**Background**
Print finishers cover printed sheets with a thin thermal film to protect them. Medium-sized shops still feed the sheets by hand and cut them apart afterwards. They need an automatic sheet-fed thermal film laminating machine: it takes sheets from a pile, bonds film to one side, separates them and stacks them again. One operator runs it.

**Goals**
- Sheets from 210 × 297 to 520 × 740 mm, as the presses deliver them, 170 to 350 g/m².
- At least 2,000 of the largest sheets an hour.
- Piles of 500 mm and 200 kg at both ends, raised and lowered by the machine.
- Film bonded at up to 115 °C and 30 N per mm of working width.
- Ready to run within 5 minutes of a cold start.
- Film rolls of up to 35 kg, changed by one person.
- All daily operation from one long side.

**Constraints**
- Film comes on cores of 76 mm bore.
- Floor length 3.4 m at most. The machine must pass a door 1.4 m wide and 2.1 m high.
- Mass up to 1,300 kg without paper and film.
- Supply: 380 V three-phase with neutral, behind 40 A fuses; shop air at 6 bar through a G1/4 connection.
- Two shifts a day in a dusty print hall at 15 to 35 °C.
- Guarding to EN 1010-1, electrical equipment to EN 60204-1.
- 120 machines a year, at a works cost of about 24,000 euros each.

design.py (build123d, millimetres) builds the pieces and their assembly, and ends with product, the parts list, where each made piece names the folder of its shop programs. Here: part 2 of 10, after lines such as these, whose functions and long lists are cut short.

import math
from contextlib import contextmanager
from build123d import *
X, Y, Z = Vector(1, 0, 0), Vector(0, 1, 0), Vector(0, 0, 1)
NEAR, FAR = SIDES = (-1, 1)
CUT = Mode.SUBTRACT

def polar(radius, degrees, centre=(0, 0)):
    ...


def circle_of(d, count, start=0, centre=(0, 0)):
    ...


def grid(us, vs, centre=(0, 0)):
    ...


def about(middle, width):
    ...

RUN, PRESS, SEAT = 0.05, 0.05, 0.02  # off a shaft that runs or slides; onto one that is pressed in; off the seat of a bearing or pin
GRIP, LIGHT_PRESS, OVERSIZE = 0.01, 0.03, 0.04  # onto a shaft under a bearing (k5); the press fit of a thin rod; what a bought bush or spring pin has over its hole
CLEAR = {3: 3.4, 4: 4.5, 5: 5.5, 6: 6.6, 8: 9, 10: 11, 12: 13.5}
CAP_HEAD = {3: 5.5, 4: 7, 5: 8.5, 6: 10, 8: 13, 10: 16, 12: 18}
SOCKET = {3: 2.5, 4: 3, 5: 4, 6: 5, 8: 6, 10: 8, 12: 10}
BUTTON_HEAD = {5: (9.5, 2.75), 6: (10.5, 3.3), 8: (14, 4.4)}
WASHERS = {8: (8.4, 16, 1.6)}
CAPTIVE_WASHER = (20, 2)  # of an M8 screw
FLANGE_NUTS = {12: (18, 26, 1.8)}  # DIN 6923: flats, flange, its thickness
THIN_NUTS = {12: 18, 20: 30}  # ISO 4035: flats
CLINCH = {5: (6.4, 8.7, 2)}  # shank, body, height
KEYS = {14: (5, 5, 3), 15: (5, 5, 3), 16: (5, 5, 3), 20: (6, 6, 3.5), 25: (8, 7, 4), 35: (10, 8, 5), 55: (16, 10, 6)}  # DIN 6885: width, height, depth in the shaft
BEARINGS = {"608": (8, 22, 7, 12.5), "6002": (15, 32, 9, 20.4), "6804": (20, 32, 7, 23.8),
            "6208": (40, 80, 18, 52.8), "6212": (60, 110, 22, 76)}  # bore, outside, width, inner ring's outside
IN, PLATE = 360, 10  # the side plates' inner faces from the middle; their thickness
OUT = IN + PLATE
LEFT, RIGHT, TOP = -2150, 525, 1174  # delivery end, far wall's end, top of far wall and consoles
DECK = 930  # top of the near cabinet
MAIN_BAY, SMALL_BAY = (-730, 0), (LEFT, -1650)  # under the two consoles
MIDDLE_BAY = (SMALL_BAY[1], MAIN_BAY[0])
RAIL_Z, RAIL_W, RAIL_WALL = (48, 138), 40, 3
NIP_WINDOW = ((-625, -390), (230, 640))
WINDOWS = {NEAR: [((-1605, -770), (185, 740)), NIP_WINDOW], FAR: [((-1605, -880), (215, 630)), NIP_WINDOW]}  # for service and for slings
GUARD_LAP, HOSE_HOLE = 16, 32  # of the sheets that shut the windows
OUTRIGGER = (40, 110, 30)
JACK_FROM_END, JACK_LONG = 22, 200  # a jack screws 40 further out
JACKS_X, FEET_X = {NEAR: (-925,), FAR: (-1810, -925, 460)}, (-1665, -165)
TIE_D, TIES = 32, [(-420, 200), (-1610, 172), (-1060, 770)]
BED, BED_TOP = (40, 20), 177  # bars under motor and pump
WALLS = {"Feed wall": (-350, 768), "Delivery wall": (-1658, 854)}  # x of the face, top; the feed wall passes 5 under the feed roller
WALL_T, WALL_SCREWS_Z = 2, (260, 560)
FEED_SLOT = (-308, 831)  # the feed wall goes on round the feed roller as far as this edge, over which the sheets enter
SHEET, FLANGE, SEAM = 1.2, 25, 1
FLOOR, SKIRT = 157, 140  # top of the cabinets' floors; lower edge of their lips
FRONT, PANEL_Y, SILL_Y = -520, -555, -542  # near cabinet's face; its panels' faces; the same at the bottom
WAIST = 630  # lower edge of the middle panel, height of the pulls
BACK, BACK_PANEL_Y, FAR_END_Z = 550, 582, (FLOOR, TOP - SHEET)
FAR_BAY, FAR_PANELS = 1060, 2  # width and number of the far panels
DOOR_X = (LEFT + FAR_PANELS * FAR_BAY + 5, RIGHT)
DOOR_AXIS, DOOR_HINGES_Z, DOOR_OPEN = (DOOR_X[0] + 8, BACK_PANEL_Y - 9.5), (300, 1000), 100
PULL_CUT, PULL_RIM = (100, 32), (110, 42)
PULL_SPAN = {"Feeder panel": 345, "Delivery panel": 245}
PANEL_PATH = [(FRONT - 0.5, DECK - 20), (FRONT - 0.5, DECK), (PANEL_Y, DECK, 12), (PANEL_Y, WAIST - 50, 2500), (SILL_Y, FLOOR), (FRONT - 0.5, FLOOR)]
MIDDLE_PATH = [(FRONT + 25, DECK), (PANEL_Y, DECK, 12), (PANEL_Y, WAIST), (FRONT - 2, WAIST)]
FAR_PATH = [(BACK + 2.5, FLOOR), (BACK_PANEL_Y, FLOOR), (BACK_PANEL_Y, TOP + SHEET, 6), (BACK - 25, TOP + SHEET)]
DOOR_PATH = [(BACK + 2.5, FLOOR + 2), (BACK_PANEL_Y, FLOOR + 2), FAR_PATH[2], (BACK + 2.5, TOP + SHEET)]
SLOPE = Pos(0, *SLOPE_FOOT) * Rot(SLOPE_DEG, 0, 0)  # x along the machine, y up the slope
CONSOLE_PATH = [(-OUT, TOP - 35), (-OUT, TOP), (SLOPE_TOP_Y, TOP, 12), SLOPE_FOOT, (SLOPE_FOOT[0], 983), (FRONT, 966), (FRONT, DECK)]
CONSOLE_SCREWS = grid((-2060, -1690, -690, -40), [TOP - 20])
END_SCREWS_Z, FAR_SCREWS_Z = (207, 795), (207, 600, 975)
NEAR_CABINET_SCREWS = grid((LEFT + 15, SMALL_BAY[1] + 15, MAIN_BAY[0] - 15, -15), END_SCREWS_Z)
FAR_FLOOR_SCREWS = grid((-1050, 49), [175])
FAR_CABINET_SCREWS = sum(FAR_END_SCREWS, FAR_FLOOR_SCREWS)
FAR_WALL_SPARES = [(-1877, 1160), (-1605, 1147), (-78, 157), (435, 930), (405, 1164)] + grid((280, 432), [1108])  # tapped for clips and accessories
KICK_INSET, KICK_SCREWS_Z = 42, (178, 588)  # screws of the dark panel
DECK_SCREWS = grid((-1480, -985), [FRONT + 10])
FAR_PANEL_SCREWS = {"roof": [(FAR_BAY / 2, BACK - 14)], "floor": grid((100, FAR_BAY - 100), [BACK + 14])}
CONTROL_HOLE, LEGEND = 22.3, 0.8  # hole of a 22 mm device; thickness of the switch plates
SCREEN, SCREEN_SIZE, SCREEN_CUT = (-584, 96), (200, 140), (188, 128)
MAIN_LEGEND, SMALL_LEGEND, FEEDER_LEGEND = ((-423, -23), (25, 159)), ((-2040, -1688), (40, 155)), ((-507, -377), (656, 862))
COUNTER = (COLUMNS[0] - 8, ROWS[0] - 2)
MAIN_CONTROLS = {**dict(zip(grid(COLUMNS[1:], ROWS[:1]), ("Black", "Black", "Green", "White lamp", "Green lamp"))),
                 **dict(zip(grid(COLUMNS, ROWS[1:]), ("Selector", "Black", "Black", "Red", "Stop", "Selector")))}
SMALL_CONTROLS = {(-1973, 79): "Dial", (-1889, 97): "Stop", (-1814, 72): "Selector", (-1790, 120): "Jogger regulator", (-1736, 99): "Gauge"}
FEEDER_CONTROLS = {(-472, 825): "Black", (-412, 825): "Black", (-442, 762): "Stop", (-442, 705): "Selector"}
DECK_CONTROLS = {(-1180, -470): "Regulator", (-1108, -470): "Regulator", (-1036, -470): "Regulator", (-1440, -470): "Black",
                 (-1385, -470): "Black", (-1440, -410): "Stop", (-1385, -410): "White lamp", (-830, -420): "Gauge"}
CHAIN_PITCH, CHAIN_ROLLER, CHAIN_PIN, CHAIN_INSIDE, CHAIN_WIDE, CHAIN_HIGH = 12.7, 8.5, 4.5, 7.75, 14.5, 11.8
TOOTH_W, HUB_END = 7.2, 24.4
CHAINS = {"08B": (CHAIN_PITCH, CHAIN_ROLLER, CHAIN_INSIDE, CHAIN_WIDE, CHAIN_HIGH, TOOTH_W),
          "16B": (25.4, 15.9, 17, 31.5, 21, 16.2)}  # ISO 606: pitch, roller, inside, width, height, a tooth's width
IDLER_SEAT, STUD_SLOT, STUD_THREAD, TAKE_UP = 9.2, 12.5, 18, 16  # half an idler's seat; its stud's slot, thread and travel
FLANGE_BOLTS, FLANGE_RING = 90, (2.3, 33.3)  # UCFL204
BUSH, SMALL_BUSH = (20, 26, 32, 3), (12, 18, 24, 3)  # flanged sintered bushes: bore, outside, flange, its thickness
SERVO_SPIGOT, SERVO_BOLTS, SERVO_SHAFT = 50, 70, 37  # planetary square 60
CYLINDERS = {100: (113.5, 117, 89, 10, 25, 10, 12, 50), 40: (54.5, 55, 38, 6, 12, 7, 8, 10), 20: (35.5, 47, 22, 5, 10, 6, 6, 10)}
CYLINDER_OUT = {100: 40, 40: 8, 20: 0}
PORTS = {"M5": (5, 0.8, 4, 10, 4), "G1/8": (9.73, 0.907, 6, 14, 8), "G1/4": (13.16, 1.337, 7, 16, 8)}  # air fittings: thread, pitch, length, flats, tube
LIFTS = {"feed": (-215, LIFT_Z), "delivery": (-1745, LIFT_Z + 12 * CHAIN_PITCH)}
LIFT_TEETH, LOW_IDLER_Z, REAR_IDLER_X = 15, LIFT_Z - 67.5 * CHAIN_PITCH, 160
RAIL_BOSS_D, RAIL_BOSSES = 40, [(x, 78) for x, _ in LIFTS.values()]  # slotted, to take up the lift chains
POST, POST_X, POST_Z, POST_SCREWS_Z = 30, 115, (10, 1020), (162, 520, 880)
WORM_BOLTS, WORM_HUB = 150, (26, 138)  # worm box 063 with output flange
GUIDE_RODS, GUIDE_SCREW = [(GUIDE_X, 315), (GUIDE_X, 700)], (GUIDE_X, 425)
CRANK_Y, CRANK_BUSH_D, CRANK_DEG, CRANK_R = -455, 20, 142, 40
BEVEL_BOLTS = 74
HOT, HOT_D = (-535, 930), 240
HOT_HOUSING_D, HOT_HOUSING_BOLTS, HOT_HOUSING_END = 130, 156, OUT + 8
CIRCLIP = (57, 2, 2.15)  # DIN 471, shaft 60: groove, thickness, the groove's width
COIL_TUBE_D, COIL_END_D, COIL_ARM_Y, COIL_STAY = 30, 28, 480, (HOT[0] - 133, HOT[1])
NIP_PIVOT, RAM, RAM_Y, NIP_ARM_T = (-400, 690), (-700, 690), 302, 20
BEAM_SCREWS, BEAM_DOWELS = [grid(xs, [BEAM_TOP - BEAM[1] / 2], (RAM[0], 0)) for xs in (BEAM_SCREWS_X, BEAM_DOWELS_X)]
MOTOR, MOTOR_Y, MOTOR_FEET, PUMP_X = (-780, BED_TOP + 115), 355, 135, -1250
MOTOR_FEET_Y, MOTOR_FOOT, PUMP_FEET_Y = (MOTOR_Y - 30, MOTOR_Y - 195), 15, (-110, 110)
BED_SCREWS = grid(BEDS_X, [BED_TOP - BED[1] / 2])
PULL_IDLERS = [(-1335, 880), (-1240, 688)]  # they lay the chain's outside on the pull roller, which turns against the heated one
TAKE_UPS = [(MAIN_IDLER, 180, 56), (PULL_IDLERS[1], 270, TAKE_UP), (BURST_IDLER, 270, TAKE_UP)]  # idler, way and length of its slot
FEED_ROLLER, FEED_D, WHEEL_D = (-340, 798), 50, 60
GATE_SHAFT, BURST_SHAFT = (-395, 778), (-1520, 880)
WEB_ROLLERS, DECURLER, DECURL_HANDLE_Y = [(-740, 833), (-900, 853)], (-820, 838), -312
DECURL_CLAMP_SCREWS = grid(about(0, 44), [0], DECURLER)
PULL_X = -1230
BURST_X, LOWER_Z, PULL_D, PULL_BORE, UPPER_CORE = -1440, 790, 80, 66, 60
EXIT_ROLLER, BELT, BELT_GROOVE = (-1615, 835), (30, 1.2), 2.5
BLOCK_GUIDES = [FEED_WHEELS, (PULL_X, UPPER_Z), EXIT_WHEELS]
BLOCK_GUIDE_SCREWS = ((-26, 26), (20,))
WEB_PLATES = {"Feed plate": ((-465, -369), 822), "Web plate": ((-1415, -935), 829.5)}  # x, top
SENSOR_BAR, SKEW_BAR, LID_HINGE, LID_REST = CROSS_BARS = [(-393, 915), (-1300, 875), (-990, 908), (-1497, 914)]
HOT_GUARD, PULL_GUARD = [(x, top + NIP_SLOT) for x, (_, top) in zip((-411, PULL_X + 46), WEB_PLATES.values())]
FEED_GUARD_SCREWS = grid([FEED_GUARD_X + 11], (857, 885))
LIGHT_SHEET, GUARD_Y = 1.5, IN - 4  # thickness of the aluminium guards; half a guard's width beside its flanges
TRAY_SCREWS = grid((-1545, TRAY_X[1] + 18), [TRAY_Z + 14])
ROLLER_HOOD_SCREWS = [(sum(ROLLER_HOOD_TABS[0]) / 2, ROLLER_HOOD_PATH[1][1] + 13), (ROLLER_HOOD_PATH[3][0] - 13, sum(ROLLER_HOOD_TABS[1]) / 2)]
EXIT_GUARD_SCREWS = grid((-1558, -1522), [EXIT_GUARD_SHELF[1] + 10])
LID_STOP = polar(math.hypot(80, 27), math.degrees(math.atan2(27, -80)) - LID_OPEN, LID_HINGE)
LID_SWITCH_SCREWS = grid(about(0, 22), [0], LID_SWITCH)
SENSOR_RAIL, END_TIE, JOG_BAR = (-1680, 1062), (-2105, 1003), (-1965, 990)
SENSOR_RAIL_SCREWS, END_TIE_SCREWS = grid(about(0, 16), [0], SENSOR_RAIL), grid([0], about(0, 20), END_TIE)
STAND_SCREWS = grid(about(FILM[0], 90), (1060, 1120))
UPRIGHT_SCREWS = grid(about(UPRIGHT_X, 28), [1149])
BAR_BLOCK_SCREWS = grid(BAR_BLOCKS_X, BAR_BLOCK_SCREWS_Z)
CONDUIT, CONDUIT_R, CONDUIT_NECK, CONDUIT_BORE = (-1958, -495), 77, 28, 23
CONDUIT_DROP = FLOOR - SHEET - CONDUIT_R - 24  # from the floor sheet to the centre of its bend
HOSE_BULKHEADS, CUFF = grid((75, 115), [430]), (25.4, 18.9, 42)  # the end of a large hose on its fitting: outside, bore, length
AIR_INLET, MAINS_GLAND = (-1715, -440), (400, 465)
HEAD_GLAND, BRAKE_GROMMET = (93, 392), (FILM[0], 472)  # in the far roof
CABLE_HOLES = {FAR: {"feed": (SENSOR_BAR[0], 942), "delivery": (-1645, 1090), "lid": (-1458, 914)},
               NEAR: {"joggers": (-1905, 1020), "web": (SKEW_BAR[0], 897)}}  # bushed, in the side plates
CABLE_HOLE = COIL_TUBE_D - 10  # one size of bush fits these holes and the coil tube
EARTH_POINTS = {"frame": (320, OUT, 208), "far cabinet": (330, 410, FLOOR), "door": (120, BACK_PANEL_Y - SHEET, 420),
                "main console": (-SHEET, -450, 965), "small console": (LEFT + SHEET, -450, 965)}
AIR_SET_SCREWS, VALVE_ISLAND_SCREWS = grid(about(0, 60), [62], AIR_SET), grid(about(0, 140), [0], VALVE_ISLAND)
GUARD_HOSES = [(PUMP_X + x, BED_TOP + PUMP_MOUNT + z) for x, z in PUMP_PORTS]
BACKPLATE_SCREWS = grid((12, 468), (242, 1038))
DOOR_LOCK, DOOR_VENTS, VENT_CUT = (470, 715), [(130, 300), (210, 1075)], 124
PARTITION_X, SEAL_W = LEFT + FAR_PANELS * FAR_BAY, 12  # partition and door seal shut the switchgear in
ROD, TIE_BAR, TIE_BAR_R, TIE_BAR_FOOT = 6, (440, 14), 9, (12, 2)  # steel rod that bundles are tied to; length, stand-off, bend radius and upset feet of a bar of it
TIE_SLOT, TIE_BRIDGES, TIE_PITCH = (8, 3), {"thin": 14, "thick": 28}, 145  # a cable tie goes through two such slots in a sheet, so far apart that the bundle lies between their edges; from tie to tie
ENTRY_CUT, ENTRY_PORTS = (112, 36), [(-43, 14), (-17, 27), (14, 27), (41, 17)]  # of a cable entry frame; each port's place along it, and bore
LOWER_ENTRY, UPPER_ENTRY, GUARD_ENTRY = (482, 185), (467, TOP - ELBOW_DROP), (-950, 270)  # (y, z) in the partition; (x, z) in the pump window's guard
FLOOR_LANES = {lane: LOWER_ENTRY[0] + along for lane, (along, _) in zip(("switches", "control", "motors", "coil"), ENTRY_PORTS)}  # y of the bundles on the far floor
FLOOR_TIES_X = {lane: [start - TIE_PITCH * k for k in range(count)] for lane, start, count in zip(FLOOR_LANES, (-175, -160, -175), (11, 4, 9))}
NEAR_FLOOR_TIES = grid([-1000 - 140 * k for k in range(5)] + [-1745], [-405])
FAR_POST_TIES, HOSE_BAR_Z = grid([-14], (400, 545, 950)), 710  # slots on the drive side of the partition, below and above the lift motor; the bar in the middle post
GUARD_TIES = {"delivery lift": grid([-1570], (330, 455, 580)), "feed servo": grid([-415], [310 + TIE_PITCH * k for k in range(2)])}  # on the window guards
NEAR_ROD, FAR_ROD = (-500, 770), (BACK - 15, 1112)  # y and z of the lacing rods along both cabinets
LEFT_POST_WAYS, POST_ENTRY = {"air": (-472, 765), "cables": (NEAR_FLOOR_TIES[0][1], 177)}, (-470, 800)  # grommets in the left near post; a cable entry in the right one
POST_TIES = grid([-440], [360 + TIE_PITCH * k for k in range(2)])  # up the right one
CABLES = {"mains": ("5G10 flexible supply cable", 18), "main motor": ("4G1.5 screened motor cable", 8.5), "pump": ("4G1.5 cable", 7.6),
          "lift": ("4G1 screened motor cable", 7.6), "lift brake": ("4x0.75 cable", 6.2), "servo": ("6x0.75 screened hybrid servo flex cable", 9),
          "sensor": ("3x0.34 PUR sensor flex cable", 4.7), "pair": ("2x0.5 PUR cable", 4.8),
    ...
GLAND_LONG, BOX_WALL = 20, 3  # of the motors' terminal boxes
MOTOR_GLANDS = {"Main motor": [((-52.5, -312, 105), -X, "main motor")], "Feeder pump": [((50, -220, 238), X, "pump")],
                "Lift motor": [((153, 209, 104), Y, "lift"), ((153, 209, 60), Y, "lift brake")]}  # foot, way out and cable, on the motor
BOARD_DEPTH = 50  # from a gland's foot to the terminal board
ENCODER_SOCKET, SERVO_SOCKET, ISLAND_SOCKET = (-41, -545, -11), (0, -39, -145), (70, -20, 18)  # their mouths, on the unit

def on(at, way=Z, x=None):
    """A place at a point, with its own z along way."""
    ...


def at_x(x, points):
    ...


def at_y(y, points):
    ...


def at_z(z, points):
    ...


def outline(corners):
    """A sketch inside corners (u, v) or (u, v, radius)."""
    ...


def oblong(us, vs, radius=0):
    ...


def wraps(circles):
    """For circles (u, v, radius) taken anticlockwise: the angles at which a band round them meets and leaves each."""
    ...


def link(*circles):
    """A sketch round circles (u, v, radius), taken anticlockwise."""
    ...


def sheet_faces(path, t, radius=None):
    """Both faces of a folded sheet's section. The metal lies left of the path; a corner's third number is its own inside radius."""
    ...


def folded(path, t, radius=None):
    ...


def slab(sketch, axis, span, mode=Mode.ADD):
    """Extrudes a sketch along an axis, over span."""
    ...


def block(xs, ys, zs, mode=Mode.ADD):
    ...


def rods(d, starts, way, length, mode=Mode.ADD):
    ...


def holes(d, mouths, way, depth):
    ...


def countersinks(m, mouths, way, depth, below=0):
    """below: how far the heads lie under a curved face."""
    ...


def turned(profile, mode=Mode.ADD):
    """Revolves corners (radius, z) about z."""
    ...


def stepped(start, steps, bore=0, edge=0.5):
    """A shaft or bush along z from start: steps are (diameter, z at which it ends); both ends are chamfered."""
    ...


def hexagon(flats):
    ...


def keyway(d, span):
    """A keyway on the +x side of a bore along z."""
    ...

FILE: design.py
def tie_slots(seats, along, normal, bundle="thin"):
    """Two slots through a sheet at each seat, on both sides of a bundle that runs along it."""
    with Locations(*[on(seat, normal, along) * Pos(0, v, 0) for seat in seats for v in about(0, TIE_BRIDGES[bundle])]):
        Box(*TIE_SLOT, 5, mode=CUT)


def terminal_box(motor, xs, ys, zs):
    """A motor's box, hollow behind its cable glands."""
    block(xs, ys, zs)
    for foot, way, cable in MOTOR_GLANDS[motor]:
        rods(20, [foot], way, 6)
        rods(17, [foot], way, GLAND_LONG)
        holes(CABLES[cable][1], [foot], way, GLAND_LONG)
        holes(CABLES[cable][1], [foot], -way, BOX_WALL)
        holes(28, [Vector(foot) - way * BOX_WALL], -way, BOARD_DEPTH - BOX_WALL)


def servo_socket(flange):
    """The slotted bore in a shaft along z that takes a gear servo's keyed output. flange: where the servo is seated."""
    half, floor = KEYS[16][0] / 2, flange - SERVO_SHAFT - 2
    holes(16, [(0, 0, floor)], Z, flange - floor)
    slab(link((0, floor + 5, half), (0, flange, half)), "x", (0, 16), CUT)
    holes(6, [(0, 0, flange - 27)], Y, 16)


# ==================== Pieces ====================

# ---- Fasteners, keys and ball bearings


def make_cap_screw(m, length):
    with BuildPart() as screw:
        stepped(-length, [(m, 0), (CAP_HEAD[m], m)], edge=m / 10)
        slab(hexagon(SOCKET[m]), "z", (0.45 * m, m), CUT)
    return screw.part


def make_button_screw(m, length):
    d, high = BUTTON_HEAD[m]
    with BuildPart() as screw:
        turned([(0, -length), (m / 2, -length), (m / 2, 0), (d / 2, 0), (d / 2, 0.15 * high), (0.4 * d, 0.65 * high), (0.22 * d, high), (0, high)])
        slab(hexagon(0.6 * m), "z", (0.4 * high, high), CUT)
    return screw.part


def make_washer_screw(m, length):
    """A cap screw with a captive washer, under which its origin lies."""
    d, thick = CAPTIVE_WASHER
    with BuildPart() as screw:
        stepped(thick - length, [(m, 0), (d, thick), (CAP_HEAD[m], thick + m)], edge=m / 10)
        slab(hexagon(SOCKET[m]), "z", (thick + 0.45 * m, thick + m), CUT)
    return screw.part


def make_countersunk_screw(m, length):
    with BuildPart() as screw:
        turned([(0, -length), (m / 2, -length), (m / 2, -0.62 * m), (1.12 * m, 0), (0, 0)])
        slab(hexagon(0.6 * m), "z", (-0.44 * m, 0), CUT)
    return screw.part


def make_set_screw(m, length):
    with BuildPart() as screw:
        stepped(-length, [(m, 0)], edge=m / 10)
        slab(hexagon(m / 2), "z", (-m / 2, 0), CUT)
    return screw.part


def make_washer(m):
    bore, d, thick = WASHERS[m]
    with BuildPart() as washer:
        stepped(0, [(d, thick)], bore, edge=0)
    return washer.part


def make_thin_nut(m):
    with BuildPart() as nut:
        slab(hexagon(THIN_NUTS[m]), "z", (0, m / 2))
        holes(m, [(0, 0, 0)], Z, m)
    return nut.part


def make_flange_nut(m):
    flats, flange, thick = FLANGE_NUTS[m]
    with BuildPart() as nut:
        turned([(0, 0), (flange / 2, 0), (flange / 2, thick), (flats / 2 - 0.5, 2 * thick), (0, 2 * thick)])
        slab(hexagon(flats), "z", (0, m))
        holes(m, [(0, 0, 0)], Z, m)
    return nut.part


def make_circlip():
    groove, thick, _ = CIRCLIP
    with BuildPart() as clip:
        rods(groove + 9, [(0, -1.3, 0)], Z, thick)
        slab(oblong(about(0, 18), (0, groove / 2 + 7.4), 3), "z", (0, thick))
        holes(groove, [(0, 0, 0)], Z, thick)
        block(about(0, 4), (0, groove), (0, thick), CUT)
        holes(2.5, at_z(0, grid(about(0, 11), [groove / 2 + 3.5])), Z, thick)
    return clip.part


def make_spring_pin(length):
    with BuildPart() as pin:
        stepped(0, [(CHAIN_PIN + OVERSIZE, length)], bore=CHAIN_PIN - 2, edge=0.3)
        block(about(0, 0.6), (0, CHAIN_PIN), (0, length), CUT)
    return pin.part


def make_dowel(d, length):
    with BuildPart() as pin:
        stepped(0, [(d, length)], edge=d / 10)
    return pin.part


def make_clinch_nut(m):
    shank, body, high = CLINCH[m]
    with BuildPart() as nut:
        stepped(-0.9, [(shank, 0), (body, high)], bore=m, edge=0)
    return nut.part


def make_key(d, length):
    """It lies as in a shaft of diameter d along z."""
    width, height, depth = KEYS[d]
    with BuildPart() as key:
        slab(link((0, (width - length) / 2, width / 2), (0, (length - width) / 2, width / 2)), "x", (-depth, height - depth))
    return key.part


def make_inner_ring(number):
    bore, _, width, split = BEARINGS[number]
    with BuildPart() as ring:
        stepped(0, [(split, width)], bore=bore, edge=0)
    return ring.part


def make_outer_ring(number):
    _, outside, width, split = BEARINGS[number]
    with BuildPart() as ring:
        stepped(0, [(outside, width)], bore=split + 0.5, edge=0.3)
    return ring.part


# ---- Frame


def side_plate_holes(side):
    """Diameter and places (x, z) of each group of holes; tapped ones have their thread's size."""
    flanged = [(PULL_X, LOWER_Z), (BURST_X, LOWER_Z)] + ([FEED_ROLLER] + list(LIFTS.values())) * (side == NEAR)
    groups = [
        (CLEAR[12], TIES + BED_SCREWS + [JOG_BAR]),
        (25, [NIP_PIVOT]),
        (8, BEAM_DOWELS),
        (CLEAR[10], BEAM_SCREWS + [COIL_STAY]),
        (CLEAR[8], GUIDE_RODS + WEB_ROLLERS + [EXIT_ROLLER] + CROSS_BARS + END_TIE_SCREWS),
        (CLEAR[6], [p for centre in BLOCK_GUIDES for p in grid(*BLOCK_GUIDE_SCREWS, centre)]),
        (STUD_SLOT, [lift_points(lift, [(REAR_IDLER_X, LIFTS[lift][1])])[0] for lift in LIFTS]),
        (10, [p for centre in flanged for p in flange_screws(centre)] + UPRIGHT_SCREWS + circle_of(HOT_HOUSING_BOLTS, 4, 45, HOT)),
        (8, [p for lift in LIFTS for p in lift_points(lift, grid([POST_X], POST_SCREWS_Z))]),
        (6, [p for wall in WALLS for p in wall_screws(wall)] + (NEAR_CABINET_SCREWS if side == NEAR else FAR_CABINET_SCREWS + BACKPLATE_SCREWS)),
        (5, [p for plate in WEB_PLATES for p in web_plate_screws(plate)] + nip_guard_screws(HOT_GUARD) + nip_guard_screws(PULL_GUARD)),
        (5, FEED_GUARD_SCREWS + EXIT_GUARD_SCREWS + TRAY_SCREWS + ROLLER_HOOD_SCREWS + guard_screws(NIP_WINDOW)),
        (6, [p for lift in LIFTS for p in keeper_screws(lift)]),
        (5, [p for lift in LIFTS for p in hood_screws(lift)]),
        (36, flanged),
        (BUSH[1], [GATE_SHAFT, BURST_SHAFT, DECURLER]),
        (HOT_HOUSING_D, [HOT]),
    ]
    if side == NEAR:
        return groups + [
            (CLEAR[5], CONSOLE_SCREWS), (CLEAR[6], DECURL_CLAMP_SCREWS + [p for shaft in (GATE_SHAFT, BURST_SHAFT) for p in rocker_shelf_screws(shaft)]),
            (6, circle_of(BEVEL_BOLTS, 4, 45, GUIDE_SCREW)), (20, [GUIDE_SCREW]), (CABLE_HOLE, CABLE_HOLES[NEAR].values()), (5, VALVE_ISLAND_SCREWS + AIR_SET_SCREWS)]
    return groups + [
        (CLEAR[12], STAND_SCREWS), (36, list(LIFTS.values())), (80, [MOTOR]), (SERVO_SPIGOT, [FEED_ROLLER]), (5, circle_of(SERVO_BOLTS, 4, 45, FEED_ROLLER)),
        (10 - SEAT, [LID_STOP]), (5, LID_SWITCH_SCREWS), (12, [p for lift in LIFTS for p in lift_switches(lift) + zone_switch(lift)]), (CABLE_HOLE, CABLE_HOLES[FAR].values()),
        (6, [EARTH_POINTS["frame"][::2]]), (STUD_SLOT, PULL_IDLERS[:1]), (SMALL_BUSH[1], [GUIDE_SCREW]), (5, guard_screws(WINDOWS[FAR][0]) + FAR_WALL_SPARES)]


def take_up_slot(centre, turn, travel=TAKE_UP):
    return link(*[(*end, STUD_SLOT / 2) for end in circle_of(travel, 2, turn, centre)])


def side_plate(side, corners):
    with BuildPart() as plate:
        slab(outline(corners), "y", (0, PLATE))
        for xs, zs in WINDOWS[side]:
            slab(oblong(xs, zs, 40), "y", (0, PLATE), CUT)
        for d, points in side_plate_holes(side):
            holes(d, at_y(0, points), Y, PLATE)
        countersinks(6, at_y(PLATE * (side == FAR), SENSOR_RAIL_SCREWS), Y * -side, PLATE)
        if side == FAR:
            for centre, turn, travel in TAKE_UPS:
                slab(take_up_slot(polar(travel / 2 - 2, turn, centre), turn, travel), "y", (0, PLATE), CUT)
            countersinks(10, at_y(PLATE, BAR_BLOCK_SCREWS), -Y, PLATE)
            countersinks(10, at_y(0, [p for centre in LIFTS.values() for p in circle_of(WORM_BOLTS, 4, 45, centre)]), Y, PLATE)
    return plate.part


def make_near_side_plate():
    return side_plate(NEAR, [(LEFT, RAIL_Z[1]), (0, RAIL_Z[1]), (0, TOP, 10), (MAIN_BAY[0], TOP, 10), (MAIN_BAY[0], DECK, 6),
                             (SMALL_BAY[1], DECK, 6), (SMALL_BAY[1], TOP, 10), (LEFT, TOP, 10)])


def make_far_side_plate():
    return side_plate(FAR, [(LEFT, RAIL_Z[1]), (RIGHT, RAIL_Z[1]), (RIGHT, TOP, 6), (LEFT, TOP, 6)])


def guard_screws(window):
    (left, right), (low, high) = window
    return grid((left, right), (low - GUARD_LAP / 2, high + GUARD_LAP / 2))


def make_window_guard(window):
    """It keeps fingers from the chains in the far cabinet, and from the nip's levers behind the feeder panel."""
    with BuildPart() as guard:
        slab(oblong(*[(low - GUARD_LAP, high + GUARD_LAP) for low, high in window], 8), "y", (0, SHEET))
        holes(CLEAR[5], at_y(0, guard_screws(window)), Y, SHEET)
        tie_slots(at_y(0, GUARD_TIES["feed servo" if window == NIP_WINDOW else "delivery lift"]), Z, Y, "thin" if window == NIP_WINDOW else "thick")
        if window != NIP_WINDOW:
            holes(HOSE_HOLE, at_y(0, GUARD_HOSES), Y, SHEET)
            slab(oblong(*map(about, GUARD_ENTRY, ENTRY_CUT)), "y", (0, SHEET), CUT)
    return guard.part


def make_base_rail(end):
    span = (LEFT + RAIL_WALL, end - RAIL_WALL)
    with BuildPart() as rail:
        slab(oblong((0, RAIL_W), RAIL_Z, 5), "x", span)
        slab(oblong((RAIL_WALL, RAIL_W - RAIL_WALL), (RAIL_Z[0] + RAIL_WALL, RAIL_Z[1] - RAIL_WALL), 2), "x", span, CUT)
        holes(RAIL_BOSS_D, at_y(0, RAIL_BOSSES), Y, RAIL_W)
    return rail.part


def make_rail_cap():
    with BuildPart() as cap:
        slab(oblong((0, RAIL_W), (0, RAIL_Z[1] - RAIL_Z[0]), 5), "x", (0, RAIL_WALL))
    return cap.part


def make_rail_boss():
    with BuildPart() as boss:
        stepped(0, [(RAIL_BOSS_D - 0.2, RAIL_W)])
        slab(take_up_slot((0, 0), 90), "z", (0, RAIL_W), CUT)
    return boss.part


def make_outrigger():
    width, reach, high = OUTRIGGER
    with BuildPart() as arm:
        Box(width, reach, high, align=(Align.CENTER, Align.CENTER, Align.MAX))
        holes(20, [(0, JACK_FROM_END - reach / 2, 0)], -Z, high)
    return arm.part


def make_foot():
    high = RAIL_Z[1] - OUTRIGGER[2]
    with BuildPart() as foot:
        slab(outline([(-195, 0), (10, 0), (10, high), (-120, high), (-195, 6)]), "y", about(0, 20))
    return foot.part


def make_foot_gusset():
    high = RAIL_Z[1] - OUTRIGGER[2]
    with BuildPart() as gusset:
        slab(outline([(-92, 0), (0, 0), (0, high), (-32, high), (-92, 4)]), "x", about(0, 20))
    return gusset.part


def make_levelling_screw():
    with BuildPart() as screw:
        stepped(-JACK_LONG, [(20, 1)])
        slab(hexagon(30), "z", (0, 12.5))
    return screw.part


def tapped_shaft(half, steps, m, spigot=None):
    """It is tapped at both ends. spigot: diameter and length of one beyond each end."""
    d, length = spigot or (0, 0)
    stepped(-half - length, [(d - RUN, -half), *steps, (d - RUN, half + length)] if spigot else steps)
    for end in SIDES:
        holes(m, [(0, 0, end * (half + length))], Z * -end, 2.5 * m)


def make_round_bar(d, m, half=IN, spigot=None):
    with BuildPart() as bar:
        tapped_shaft(half, [(d, half)], m, spigot)
    return bar.part


def flat_bar(width, high, m, screws, depth=None):
    """A bar from side plate to side plate, tapped at both ends."""
    Box(width, 2 * IN, high)
    for side in SIDES:
        holes(m, at_y(side * IN, screws), Y * -side, depth or 2.5 * m)


def make_bed_bar():
    with BuildPart() as bar:
        flat_bar(*BED, 12, [(0, 0)], 26)
        holes(12, [(0, y, BED[1] / 2) for y in MOTOR_FEET_Y], -Z, BED[1])
        holes(8, [(0, y, BED[1] / 2) for y in PUMP_FEET_Y], -Z, BED[1])
    return bar.part


def wall_screws(name):
    x = WALLS[name][0]
    return grid([x + (15 if name == "Delivery wall" else -15)], WALL_SCREWS_Z)


def make_wall(name):
    """It closes a pile well toward the drive. The feed wall also shuts the feed roller in from below and from the pile."""
    top, lipped = WALLS[name][1], name == "Feed wall"
    with BuildPart() as wall:
        slab(folded([(-FLANGE, -IN), (0, -IN), (0, IN), (-FLANGE, IN)], WALL_T), "z", (RAIL_Z[0], top - 8 * lipped))
        if lipped:
            front, shelf = FEED_SLOT[0] - WALLS[name][0], top - WALL_T
            slab(folded([(0, top - FLANGE), (0, shelf), (front, shelf), (front, FEED_SLOT[1])], WALL_T), "y", about(0, 2 * (GUARD_Y - WALL_T)))
            holes(6, [(FEED_ROLLER[0] - WALLS[name][0], OUT - 27, shelf)], Z, WALL_T)  # for the key of the roller's set screw
        holes(CLEAR[6], at_y(-IN, grid([-15], WALL_SCREWS_Z)), Y, 2 * IN)
    return wall.part


# ---- Cabinets, panels and consoles


def legend_screws(legend):
    us, vs = legend
    return grid((us[0] + 8, us[1] - 8), (vs[0] + 8, vs[1] - 8))


def near_upright(toward, front_flange):
    """A channel with its web at x = 0 and its flanges toward +x or -x."""
    path = [(toward * FLANGE, -OUT), (0, -OUT), (0, FRONT), (toward * front_flange, FRONT)]
    slab(folded(path[::toward], SHEET), "z", (FLOOR, DECK))
    holes(CLEAR[6], at_y(-OUT, grid([toward * 15], END_SCREWS_Z)), -Y, SHEET)


def make_feeder_end():
    with BuildPart() as end:
        near_upright(-1, FLANGE)
        holes(CONTROL_HOLE, at_x(0, FEEDER_CONTROLS), -X, SHEET)
        holes(2.8, at_x(0, legend_screws(FEEDER_LEGEND)), -X, SHEET)
        holes(CRANK_BUSH_D, [(0, CRANK_Y, GUIDE_SCREW[1])], -X, SHEET)
    return end.part


def make_delivery_end():
    with BuildPart() as end:
        near_upright(1, FLANGE)
    return end.part


def make_cabinet_post(toward):
    with BuildPart() as post:
        near_upright(toward, KICK_INSET + 15)
        holes(CLINCH[5][0], at_y(FRONT, grid([toward * KICK_INSET], KICK_SCREWS_Z)), Y, SHEET)
        block((toward * 2 * SHEET, toward * FLANGE), (-OUT - SHEET, -OUT), (815, DECK), CUT)  # room for screw heads
        block((toward * (FLANGE - 4), toward * FLANGE), (-OUT - SHEET, -OUT), (780, DECK), CUT)  # and for an air fitting
        holes(ROD + 0.4, at_x(0, [NEAR_ROD]), X * toward, SHEET)
        if toward < 0:
            tie_slots(at_x(0, POST_TIES), Z, X, "thick")
            slab(oblong(*map(about, POST_ENTRY, ENTRY_CUT[::-1])), "x", (-SHEET, 0), CUT)
        else:
            holes(HOSE_HOLE, at_x(0, LEFT_POST_WAYS.values()), X, SHEET)
    return post.part


def make_near_floor():
    with BuildPart() as floor:
        slab(folded([(-OUT, SKIRT), (-OUT, FLOOR), (SILL_Y, FLOOR), (SILL_Y, SKIRT)], SHEET), "x", (LEFT, 0))
        for x in JACKS_X[NEAR] + FEET_X:
            block(about(x, OUTRIGGER[0] + 16), (-OUT - 3, -OUT), (SKIRT, FLOOR), CUT)  # room for an outrigger's weld
        holes(CONTROL_HOLE, [(*JACKS_X[NEAR], JACK_FROM_END - IN - RAIL_W - OUTRIGGER[1], FLOOR)], -Z, SHEET)
        holes(CONTROL_HOLE, [(*AIR_INLET, FLOOR)], -Z, SHEET)
        holes(CONDUIT_NECK, at_z(FLOOR, grid(about(CONDUIT[0], 2 * CONDUIT_R), [CONDUIT[1]])), -Z, SHEET)
        tie_slots(at_z(FLOOR, NEAR_FLOOR_TIES), X, Z, "thick")
    return floor.part


def catch_places(bay):
    return grid((bay[0] + 80, bay[1] - 80), [DECK - 16])

def make_catch_rail(bay):
    with BuildPart() as rail:
        slab(folded([(FRONT + 15, DECK), (FRONT, DECK), (FRONT, DECK - 35)], SHEET), "x", (bay[0] + FLANGE * (bay == SMALL_BAY), bay[1] - FLANGE * (bay == MAIN_BAY)))
        holes(16, at_y(FRONT, catch_places(bay)), Y, SHEET)
    return rail.part


def make_magnetic_catch():
    with BuildPart() as catch:
        turned([(0, -10), (7.5, -10), (8.2, -SHEET - 0.6), (8.2, -SHEET - 0.1), (7.85, -SHEET - 0.1), (7.85, 0), (9, 0), (9, 0.5), (0, 0.5)])
    return catch.part


def make_deck():
    with BuildPart() as deck:
        block(MIDDLE_BAY, (FRONT, -OUT), (0, SHEET + LEGEND))
        holes(CONTROL_HOLE, at_z(0, DECK_CONTROLS), Z, 3)
        holes(CLEAR[5], at_z(0, DECK_SCREWS), Z, 3)
    return deck.part


def pull_places(name, bay):
    return grid(about(sum(bay) / 2, PULL_SPAN[name]), [WAIST])


def panel_span(bay):
    return bay[0] + SEAM / 2, bay[1] - SEAM / 2


def make_lift_off_panel(name, bay):
    with BuildPart() as panel:
        slab(folded(PANEL_PATH, SHEET), "x", panel_span(bay))
        for x, z in pull_places(name, bay):
            block(about(x, PULL_CUT[0]), about(PANEL_Y, 10), about(z, PULL_CUT[1]), CUT)
    return panel.part


def make_middle_panel():
    with BuildPart() as panel:
        slab(folded(MIDDLE_PATH, SHEET), "x", panel_span(MIDDLE_BAY))
        for x in MIDDLE_BAY:
            block(about(x, 2 * KICK_INSET + 40), (FRONT - 0.5, FRONT + 30), about(DECK, 10), CUT)  # the tongue passes between the posts
        holes(CLINCH[5][0], at_z(DECK, DECK_SCREWS), -Z, SHEET)
    return panel.part


def make_cheek(path, closing, first=0, last=None):
    """It is welded into the end of a folded skin: the skin's inner face, and the corners that close it."""
    with BuildPart() as cheek:
        slab(outline(sheet_faces(path, SHEET)[1][first:last] + closing), "x", (0, SHEET))
    return cheek.part


def kick_screws():
    return grid((MIDDLE_BAY[0] + KICK_INSET, MIDDLE_BAY[1] - KICK_INSET), KICK_SCREWS_Z)


def make_kick_panel():
    with BuildPart() as panel:
        slab(oblong(panel_span(MIDDLE_BAY), (FLOOR + SEAM, WAIST + 15), 2), "y", (-SHEET, 0))
        holes(CLEAR[5], at_y(0, kick_screws()), -Y, SHEET)
    return panel.part


def make_recessed_pull():
    width, high = PULL_CUT
    with BuildPart() as pull:
        slab(oblong(about(0, PULL_RIM[0]), about(0, PULL_RIM[1]), 3), "z", (0, 2.5))
        block(about(0, width - 0.2), about(0, high - 0.2), (-18, 0))
        slab(outline([(5, 0), (PULL_RIM[1] / 2 - 1, 0), (PULL_RIM[1] / 2 - 1, 5, 2), (5, 5, 2)]), "x", about(0, width - 4))  # the grip's rounded lip
        for x in about(0, width - 3):
            block(about(x, 0.6), about(0, PULL_RIM[1]), (2, 3), CUT)  # seams of the end caps
        slab(outline([(-width / 2 - 0.5, -SHEET), (width / 2 + 0.5, -SHEET), (width / 2 - 0.5, -7), (0.5 - width / 2, -7)]), "y", about(0, 12))  # barbs
        slab(outline([(2 - high / 2, 3), (2 - high / 2, -16, 10), (high / 2 - 2, -16), (high / 2 - 2, 0), (5, 0), (5, 3)]), "x", about(0, width - 4), CUT)
    return pull.part


def slope_holes(d, points):
    with Locations(*[SLOPE * Pos(*p) for p in points]):
        Cylinder(d / 2, 10, mode=CUT)


def console(bay, legend, controls):
    slab(folded(CONSOLE_PATH, SHEET), "x", bay)
    slope_holes(CONTROL_HOLE, controls)
    slope_holes(2.8, legend_screws(legend))
    holes(CLINCH[5][0], at_y(-OUT, [p for p in CONSOLE_SCREWS if bay[0] < p[0] < bay[1]]), -Y, SHEET)


def make_main_console():
    with BuildPart() as skin:
        console(MAIN_BAY, MAIN_LEGEND, MAIN_CONTROLS)
        for centre, size in ((SCREEN, SCREEN_CUT), (COUNTER, (45, 45))):
            with Locations(SLOPE * Pos(*centre)):
                Box(*size, 10, mode=CUT)
        holes(12, at_y(-OUT, UPRIGHT_SCREWS), -Y, SHEET)  # room for the tips of the upright's screws
    return skin.part


def make_small_console():
    with BuildPart() as skin:
        console(SMALL_BAY, SMALL_LEGEND, SMALL_CONTROLS)
    return skin.part


def make_switch_plate(legend, controls):
    with BuildPart() as plate:
        slab(oblong(*legend, 4), "z", (0, LEGEND))
        holes(CONTROL_HOLE, at_z(0, controls), Z, LEGEND)
        holes(4, at_z(0, legend_screws(legend)), Z, LEGEND)
        if legend == MAIN_LEGEND:
            block(about(COUNTER[0], 45), about(COUNTER[1], 45), (0, LEGEND), CUT)  # cut-out of a 48 mm meter
    return plate.part


def make_plate_screw():
    with BuildPart() as screw:
        turned([(0, -9.5), (0.35, -9.5), (1.75, -6.7), (1.75, 0), (3.3, 0), (3.3, 1.7), (2.25, 2.9), (0, 2.9)])
        block(about(0, 3.6), about(0, 0.8), (1.4, 3), CUT)
        block(about(0, 0.8), about(0, 3.6), (1.4, 3), CUT)
    return screw.part


def make_far_end():
    """Drawn for the left end; it is turned over for the right."""
    with BuildPart() as end:
        slab(folded([(30, BACK), (0, BACK), (0, OUT), (30, OUT)], SHEET), "z", FAR_END_Z)
        holes(CLEAR[6], at_y(OUT, grid([20], [high for z in FAR_SCREWS_Z for high in (z, sum(FAR_END_Z) - z)])), Y, SHEET)
    return end.part


def far_panel_screws(edge):
    return [(LEFT + k * FAR_BAY + x, y) for k in range(FAR_PANELS) for x, y in FAR_PANEL_SCREWS[edge]]


def make_far_floor():
    under = FLOOR - SHEET
    with BuildPart() as floor:
        slab(folded([(OUT, FLOOR + 30), (OUT, under), (BACK_PANEL_Y - SHEET, under), (BACK_PANEL_Y - SHEET, SKIRT)], SHEET), "x", (LEFT, RIGHT))
        edges = [LEFT] + [edge for x, _ in FAR_FLOOR_SCREWS[:-1] for edge in about(x, 60)] + [PARTITION_X, RIGHT - 30, RIGHT]
        for xs in zip(edges[::2], edges[1::2]):
            block(xs, (OUT, OUT + 2 * SHEET), (under, FLOOR + 30), CUT)  # a tab stays at each screw, and all along the switchgear
        holes(CONTROL_HOLE, at_z(FLOOR, grid(JACKS_X[FAR], [IN + RAIL_W + JACK_FROM_END])), -Z, SHEET)
        holes(CLEAR[6], at_y(OUT, FAR_FLOOR_SCREWS), Y, SHEET)
        holes(CLEAR[5], at_z(FLOOR, far_panel_screws("floor")), -Z, SHEET)
        holes(32, [(*MAINS_GLAND, FLOOR)], -Z, SHEET)
        for lane, xs in FLOOR_TIES_X.items():
            tie_slots(at_z(FLOOR, grid(xs, [FLOOR_LANES[lane]])), X, Z, "thin" if lane == "switches" else "thick")
    return floor.part


def make_far_roof():
    with BuildPart() as roof:
        slab(folded([(BACK, TOP - FLANGE), (BACK, TOP), (OUT, TOP)], SHEET), "x", (LEFT, RIGHT))
        for x in (LEFT, RIGHT):
            block(about(x, 64), (BACK - 4, BACK), (TOP - FLANGE, TOP), CUT)
        holes(CLINCH[5][0], at_z(TOP, far_panel_screws("roof")), -Z, SHEET)
        holes(CONTROL_HOLE, at_z(TOP, HOSE_BULKHEADS), -Z, SHEET)
        holes(HOSE_HOLE, at_z(TOP, [HEAD_GLAND, BRAKE_GROMMET]), -Z, SHEET)
    return roof.part


def make_far_post():
    """Its web ends under the roof's lip; its flanges go on, to tabs that bear the roof"""
    lip, roof = TOP - FLANGE - FLOOR, TOP - SHEET - FLOOR
    with BuildPart() as post:
        slab(folded([(30, -15), (30, 0), (-30, 0), (-30, -15)], SHEET), "z", (0, lip))
        for side in SIDES:
            slab(folded([(side * 45, roof), (side * (30 - SHEET), roof), (side * (30 - SHEET), lip)][::side], SHEET), "y", (-15, -4))
        tie_slots([(x, 0, z - FLOOR) for x, z in FAR_POST_TIES], Z, Y)
        holes(ROD + 0.4, [(-30, FAR_ROD[0] - BACK, FAR_ROD[1] - FLOOR)], X, 60)  # the lacing rod lies in these notches
    return post.part


def make_partition():
    """It parts the switchgear from the chains"""
    back, xs = BACK - SHEET, (-SHEET, 0)
    with BuildPart() as partition:
        slab(outline([(OUT, FAR_END_Z[0]), (back, FAR_END_Z[0]), (back, FAR_END_Z[1], 2), (OUT, FAR_END_Z[1])]), "x", xs)
        for centre in (LOWER_ENTRY, UPPER_ENTRY):
            slab(oblong(*map(about, centre, ENTRY_CUT)), "x", xs, CUT)
        holes(ROD + 0.4, at_x(0, [FAR_ROD]), -X, SHEET)
    return partition.part


def make_cable_entry():
    """Its split rubber inserts close round each cable."""
    with BuildPart() as entry:
        panel_case([size + 12 for size in ENTRY_CUT], ENTRY_CUT, 5, 8, SHEET)
        for along, d in ENTRY_PORTS:
            holes(d, [(along, 0, 5)], -Z, 13)
    return entry.part


def make_lacing_rod():
    """As long as the near cabinet is inside. Bundles are tied along it."""
    with BuildPart() as rod:
        rods(ROD, [(0, 0, 0)], Z, -LEFT - 2 * SHEET)
    return rod.part


def make_tie_bar():
    """It lies along x, and stands on its two feet."""
    (left, right), high = about(0, TIE_BAR[0]), TIE_BAR[1]
    with BuildPart() as bar:
        with BuildLine(Plane.XZ) as path:
            FilletPolyline((left, 0), (left, high), (right, high), (right, 0), radius=TIE_BAR_R)
        with BuildSketch():
            with Locations((left, 0)):
                Circle(ROD / 2)
        sweep(path=path.line)
        rods(TIE_BAR_FOOT[0], [(left, 0, 0), (right, 0, 0)], Z, TIE_BAR_FOOT[1])
    return bar.part


def make_door_seal():
    """As the shut door presses it on post, roof and end; a lip wipes the floor"""
    xs, zs = (DOOR_AXIS[0] + 8, RIGHT - 3), (FLOOR + 5, TOP - 10)
    with BuildPart() as seal:
        slab(oblong(xs, zs, SEAL_W + 3), "y", (BACK, BACK_PANEL_Y - SHEET))
        slab(oblong(*[(low + SEAL_W, high - SEAL_W) for low, high in (xs, zs)], 3), "y", (BACK, BACK_PANEL_Y), CUT)
        block(xs, (BACK, BACK + 2), (FLOOR, zs[0] + SEAL_W))
    return seal.part


def make_far_panel():
    with BuildPart() as panel:
        slab(folded(FAR_PATH, SHEET), "x", panel_span((0, FAR_BAY)))
        holes(CLEAR[5], at_z(TOP, FAR_PANEL_SCREWS["roof"]), Z, SHEET)
        holes(CLINCH[5][0], at_z(FLOOR, FAR_PANEL_SCREWS["floor"]), Z, SHEET)
        with Locations(*at_y(BACK_PANEL_Y, pull_places("Feeder panel", (0, FAR_BAY)))):
            Box(PULL_CUT[0], 10, PULL_CUT[1], mode=CUT)
        with Locations(*at_y(BACK_PANEL_Y, grid(about(FAR_BAY / 2, 160), range(240, 360, 15)))):
            Box(140, 10, 5, mode=CUT)  # vents
    return panel.part


def make_door():
    x, z = isolator_axis()
    with BuildPart() as door:
        slab(folded(DOOR_PATH, SHEET), "x", DOOR_X)
        holes(CONTROL_HOLE, at_y(BACK_PANEL_Y, [DOOR_LOCK, (x, z)]), -Y, SHEET)
        block(about(x, 3.2), about(BACK_PANEL_Y, 10), (z - 13, z), CUT)  # key notch of a 22 mm hole
        with Locations(*at_y(BACK_PANEL_Y, DOOR_VENTS)):
            Box(VENT_CUT, 10, VENT_CUT, mode=CUT)
    return door.part


def make_hinge_leaf():
    with BuildPart() as leaf:
        slab(outline([(-6, BACK - DOOR_AXIS[1]), (6, BACK - DOOR_AXIS[1]), (6, 6, 5.9), (-6, 6, 5.9)]), "z", (-15, 0))
        rods(8, [(0, 0, 0)], Z, 25)
        rods(11, [(0, 0, 25)], Z, 2)
    return leaf.part


def make_hinge_knuckle():
    skin = BACK_PANEL_Y - SHEET - DOOR_AXIS[1]
    with BuildPart() as knuckle:
        slab(outline([(-7, skin), (-7, -7, 6.9), (7, -7, 6.9), (7, skin)]), "z", (0, 24.8))
        holes(8.1, [(0, 0, 0)], Z, 25)
    return knuckle.part


def make_conduit():
    """The loop under the delivery end. It holds the spare length of that end's cables."""
    drop = CONDUIT_DROP
    ribs = [on((u, 0, w - drop), (-w, 0, u), Y) for u, w in [polar(CONDUIT_R, -8 * k - 2) for k in range(23)]]
    ribs += [Pos(end * CONDUIT_R, 0, 8 + 10 * k - drop) for end in SIDES for k in range(4)]
    with BuildPart() as conduit:
        with BuildSketch(Plane.XY.offset(-drop)):
            with Locations((CONDUIT_R, 0)):
                Circle(15)
        revolve(axis=Axis((0, 0, -drop), Y), revolution_arc=180)
        ends = grid(about(0, 2 * CONDUIT_R), [0])
        rods(30, at_z(-drop, ends), Z, drop)
        with Locations(*ribs):
            Cylinder(18, 5)
        rods(40, at_z(0, ends), -Z, 8)
        rods(CONDUIT_NECK - 0.1, at_z(0, ends), Z, 8)
        rods(CONDUIT_NECK + 1, at_z(SHEET, ends), Z, 2)
        holes(CONDUIT_BORE, at_z(-drop, ends), Z, drop + 8)
        with BuildSketch(Plane.XY.offset(-drop)):
            with Locations((CONDUIT_R, 0)):
                Circle(CONDUIT_BORE / 2)
        revolve(axis=Axis((0, 0, -drop), Y), revolution_arc=180, mode=CUT)
    return conduit.part


# ---- Controls: each seats on z = 0 and faces +z


def make_control_bezel():
    with BuildPart() as bezel:
        turned([(0, -14), (11, -14), (11, 0), (14.75, 0), (14.75, 12, 1.5), (11.5, 12), (11.5, 4), (0, 4)])
        turned([(14.25, 6), (15, 5.25), (15, 6.75)], CUT)  # seam of the front ring
    return bezel.part


def make_button(high):
    with BuildPart() as button:
        turned([(0, 4), (11.4, 4), (11.4, high, 2), (0, high)])
    return button.part


def make_lamp_lens():
    with BuildPart() as lens:
        turned([(0, 4), (11.4, 4), (11.4, 12), (14.5, 12), (14.5, 19, 2.5), (0, 19)])
    return lens.part


def make_stop_mushroom():
    with BuildPart() as head:
        turned([(0, 4), (11.4, 4), (11.4, 20), (17, 22), (20, 27), (20, 37, 3), (10, 39), (0, 39)])
    return head.part


def make_selector_handle():
    with BuildPart() as handle:
        stepped(4, [(22.8, 14)])
        slab(link((*polar(11, 135), 2.5), (*polar(9, -45), 4)), "z", (13, 27))
    return handle.part


def make_contact_block():
    with BuildPart() as contacts:
        stepped(-14, [(29, 0)], bore=22, edge=0)
        block(about(0, 30), about(0, 38), (-45, -14))
    return contacts.part


def regulator_ports():
    """Inlet, outlet and the gauge's port, which shuts itself without a tube."""
    return at_z(-42, [(0, 10), (0, -10), (11, 0)])


def make_regulator(tube):
    with BuildPart() as body:
        slab(oblong(about(0, 38), about(0, 38), 5), "z", (-42, 0))
        rods(22, [(0, 0, 0)], Z, 12)
        for d, port in zip((tube, tube, 4), regulator_ports()):
            holes(d, [port], Z, 16)
        holes(26, [(0, 0, -26)], Z, 6)  # the valve's chamber
    return body.part


def make_regulator_knob():
    with BuildPart() as knob:
        stepped(0, [(38, 6), (31, 10), (28, 34)], edge=1.5)
        holes(3, at_z(12, circle_of(29, 12)), Z, 22)
        holes(22, [(0, 0, 0)], Z, 11)
    return knob.part


def make_gauge():
    with BuildPart() as gauge:
        turned([(0, -10), (2, -10), (2, -24), (5, -24), (5, -14), (11, -14), (11, 0), (22, 0), (22, 7, 2), (18, 7), (18, 6), (0, 6)])
        with Locations((0, 0, 6)):
            with PolarLocations(14, 11, -45, 297):
                Box(4, 0.6, 0.6, mode=CUT)
    return gauge.part


def make_panel_nut():
    with BuildPart() as nut:
        slab(hexagon(27), "z", (0, 5))
        holes(22, [(0, 0, 0)], Z, 5)
    return nut.part


def panel_case(front, cut, rise, depth, panel):
    """The case of a device that snaps into a rectangular cut-out."""
    slab(oblong(about(0, front[0]), about(0, front[1]), 4), "z", (0, rise))
    block(about(0, cut[0] - 0.2), about(0, cut[1] - 0.2), (-depth, 0))
    slab(outline([(-cut[0] / 2 - 0.5, -panel), (cut[0] / 2 + 0.5, -panel), (cut[0] / 2 - 0.5, -panel - 6), (0.5 - cut[0] / 2, -panel - 6)]), "y", about(0, 16))


def make_touch_panel():
    with BuildPart() as case:
        panel_case(SCREEN_SIZE, SCREEN_CUT, 8, 32, SHEET)
        block(about(0, 154), about(3, 88), (7, 8), CUT)
    return case.part


def make_touch_screen():
    with BuildPart() as screen:
        block(about(0, 154), about(3, 88), (7, 7.6))
    return screen.part


def make_counter():
    with BuildPart() as case:
        panel_case((48, 48), (45, 45), 8, 60, SHEET + LEGEND)
        block(about(0, 40), (-19, -5), (7, 8), CUT)
    return case.part


def make_counter_window():
    with BuildPart() as window:
        block(about(0, 40), (-19, -5), (7, 7.8))
    return window.part


# ---- Bought drive parts that several modules use


def pitch_radius(teeth, size="08B"):
    return CHAINS[size][0] / 2 / math.sin(math.pi / teeth)


def sprocket_teeth(teeth, z=0, size="08B"):
    radius, scale, corners = pitch_radius(teeth, size), CHAINS[size][1] / CHAIN_ROLLER, []
    for k in range(teeth):
        gap = [Vector(radius + scale * u, scale * v).rotate(Axis.Z, 360 * k / teeth) for u, v in ((2, -6), (-9.3, 0), (2, 6))]
        corners += [(p.X, p.Y, seat) for p, seat in zip(gap, (0, 4.35 * scale, 0))]
    slab(outline(corners), "z", about(z, CHAINS[size][5]))


def make_sprocket(teeth, bore, hub, size="08B", end=HUB_END):
    with BuildPart() as wheel:
        sprocket_teeth(teeth, size=size)
        rods(hub, [(0, 0, 0)], Z, end)
        holes(bore, [(0, 0, -end)], Z, 2 * end)
        keyway(bore, (-end, end))
        holes(6, [(0, 0, 14)], Y, hub)
    return wheel.part


def chain_pins(wheels, size):
    """The pins of a chain taken anticlockwise round sprockets (x, z, teeth), counted from the first.

    Each sprocket has a tooth gap toward +x. Negative teeth: it lies on the chain's outside.
    """
    circles, seated, pins = [(x - wheels[0][0], z - wheels[0][1], pitch_radius(teeth, size)) for x, z, teeth in wheels], [], []
    for circle, (_, _, teeth), (meets, leaves) in zip(circles, wheels, wraps(circles)):
        step = 360 / teeth
        if teeth < 0:
            meets, leaves = meets + 180, leaves - 180
        seated.append([Vector(*polar(abs(circle[2]), k * step, circle)) for k in range(round(meets / step), round(leaves / step) + 1)])
    for here, there in zip(seated, seated[1:] + seated[:1]):
        along, count = (there[0] - here[-1]).normalized() * CHAINS[size][0], round((there[0] - here[-1]).length / CHAINS[size][0]) - 2
        start, end = here[-1] + along, there[0] - along
        pins += here + [start + (end - start) * (k / count) for k in range(count + 1)]
    return pins


def chain_links(pins, size="08B"):
    _, roller, inside, wide, high, _ = CHAINS[size]
    bends = [(pin, (after - before).normalized().cross(Z)) for before, pin, after in zip(pins[-1:] + pins, pins, pins[1:] + pins[:1])
             if (pin - before).cross(after - pin).length > 1e-6]
    inner, outer = [Wire.make_polygon([pin + outward * side * high / 2 for pin, outward in bends]) for side in SIDES]
    for side in SIDES:
        slab(Face(outer, [inner]), "y", (side * inside / 2, side * wide / 2))
    rods(roller, [(p.X, -inside / 2, p.Y) for p in pins], Y, inside)


def make_chain(wheels, size="08B"):
    with BuildPart() as chain:
        chain_links(chain_pins(wheels, size), size)
    return chain.part


def flange_screws(centre):
    return circle_of(FLANGE_BOLTS, 2, 90 * (centre == FEED_ROLLER), centre)


def make_flange_bearing():
    with BuildPart() as housing:
        slab(link((FLANGE_BOLTS / 2, 0, 11.5), (0, 0.1, 30), (-FLANGE_BOLTS / 2, 0, 11.5), (0, -0.1, 30)), "z", (0, 12))
        stepped(0, [(56, 25.5)], edge=3)
        holes(28.5, [(0, 0, 0)], Z, 26)
        holes(12, at_z(0, circle_of(FLANGE_BOLTS, 2)), Z, 12)
    return housing.part


def make_flange_bearing_ring():
    with BuildPart() as ring:
        stepped(FLANGE_RING[0], [(28.2, FLANGE_RING[1])], bore=20)
        holes(6, [(0, 0, 29.5)], Y, 15)
    return ring.part


def make_flanged_bush(bore, d, flange, thick):
    with BuildPart() as bush:
        stepped(-PLATE, [(d + OVERSIZE, 0), (flange, thick)], bore)
    return bush.part


def make_gear_servo():
    with BuildPart() as case:
        square = oblong(about(0, 60), about(0, 60), 4)
        slab(square, "z", (-6, 0))
        stepped(-62, [(56, 0), (SERVO_SPIGOT - RUN, 7)], edge=0)
        slab(square, "z", (-150, -60))
        slab(oblong(about(0, 56), about(0, 56), 10), "z", (-178, -150))
        block(about(0, 20), (SERVO_SOCKET[1], 0), about(SERVO_SOCKET[2], 40))  # the base of its M17 socket for power and feedback
        holes(5.5, at_z(0, circle_of(SERVO_BOLTS, 4, 45)), -Z, 6)
        holes(16.1, [(0, 0, 7)], -Z, 40)
    return case.part


def make_keyed_output(d, length, key_length):
    width, height, depth = KEYS[d]
    with BuildPart() as shaft:
        stepped(-32.9, [(d, length)])
        block((0, d / 2 + height - depth), about(0, width), (length - 3 - key_length, length - 3))
    return shaft.part


def cylinder_ports(bore):
    """Their thread, and the mouths of the rear and the front one."""
    square, length = CYLINDERS[bore][:2]
    return "M5" if bore < 32 else "G1/8", [(-square / 2, 0, z) for z in (8, length - 8)]


def make_cylinder(bore):
    square, length, bolts, m, rod, _, _, stroke = CYLINDERS[bore]
    (port, mouths), duct = cylinder_ports(bore), (bore + rod) / 4
    with BuildPart() as barrel:
        slab(oblong(about(0, square), about(0, square), square / 10), "z", (0, length))
        holes(bore, [(0, 0, 15)], Z, stroke + 10)
        holes(rod + 0.1, [(0, 0, 15)], Z, length)
        holes(m, at_z(0, grid(about(0, bolts), about(0, bolts))), Z, 2.5 * m)
        holes(PORTS[port][0], mouths, X, PORTS[port][2] + 2.5)
        holes(rod / 5, mouths, X, square / 2 - duct)
        holes(rod / 4, [(-duct, 0, 4)], Z, length - 8)
    return barrel.part


def push_in_socket(port, leg):
    """Where the tube ends in a fitting. An elbow has leg 1, a tee also leg -1."""
    return on((5 * leg, 0, PORTS[port][4] + 10), X * leg)


def make_push_in(port, legs):
    d, _, long, flats, tube = PORTS[port]
    with BuildPart() as fitting:
        stepped(-long, [(d, 0), (tube + 5.5, 1.5 * tube + 13)])
        slab(hexagon(flats), "z", (0, 5))
        for leg in legs:
            floor = push_in_socket(port, leg).position
            rods(tube + 5, [floor - X * leg * 4], X * leg, tube + 10.5)
            rods(tube + 3, [floor], X * leg, tube + 9)  # release collar
            holes(tube, [floor], X * leg, tube + 9)
            holes(0.6 * tube, [floor], X * -leg, 5)
        holes(0.7 * tube, [(0, 0, -long)], Z, long + 1.5 * tube + 10)
    return fitting.part


def rod_end(bore):
    return CYLINDERS[bore][1] + CYLINDERS[bore][5] + CYLINDER_OUT[bore]
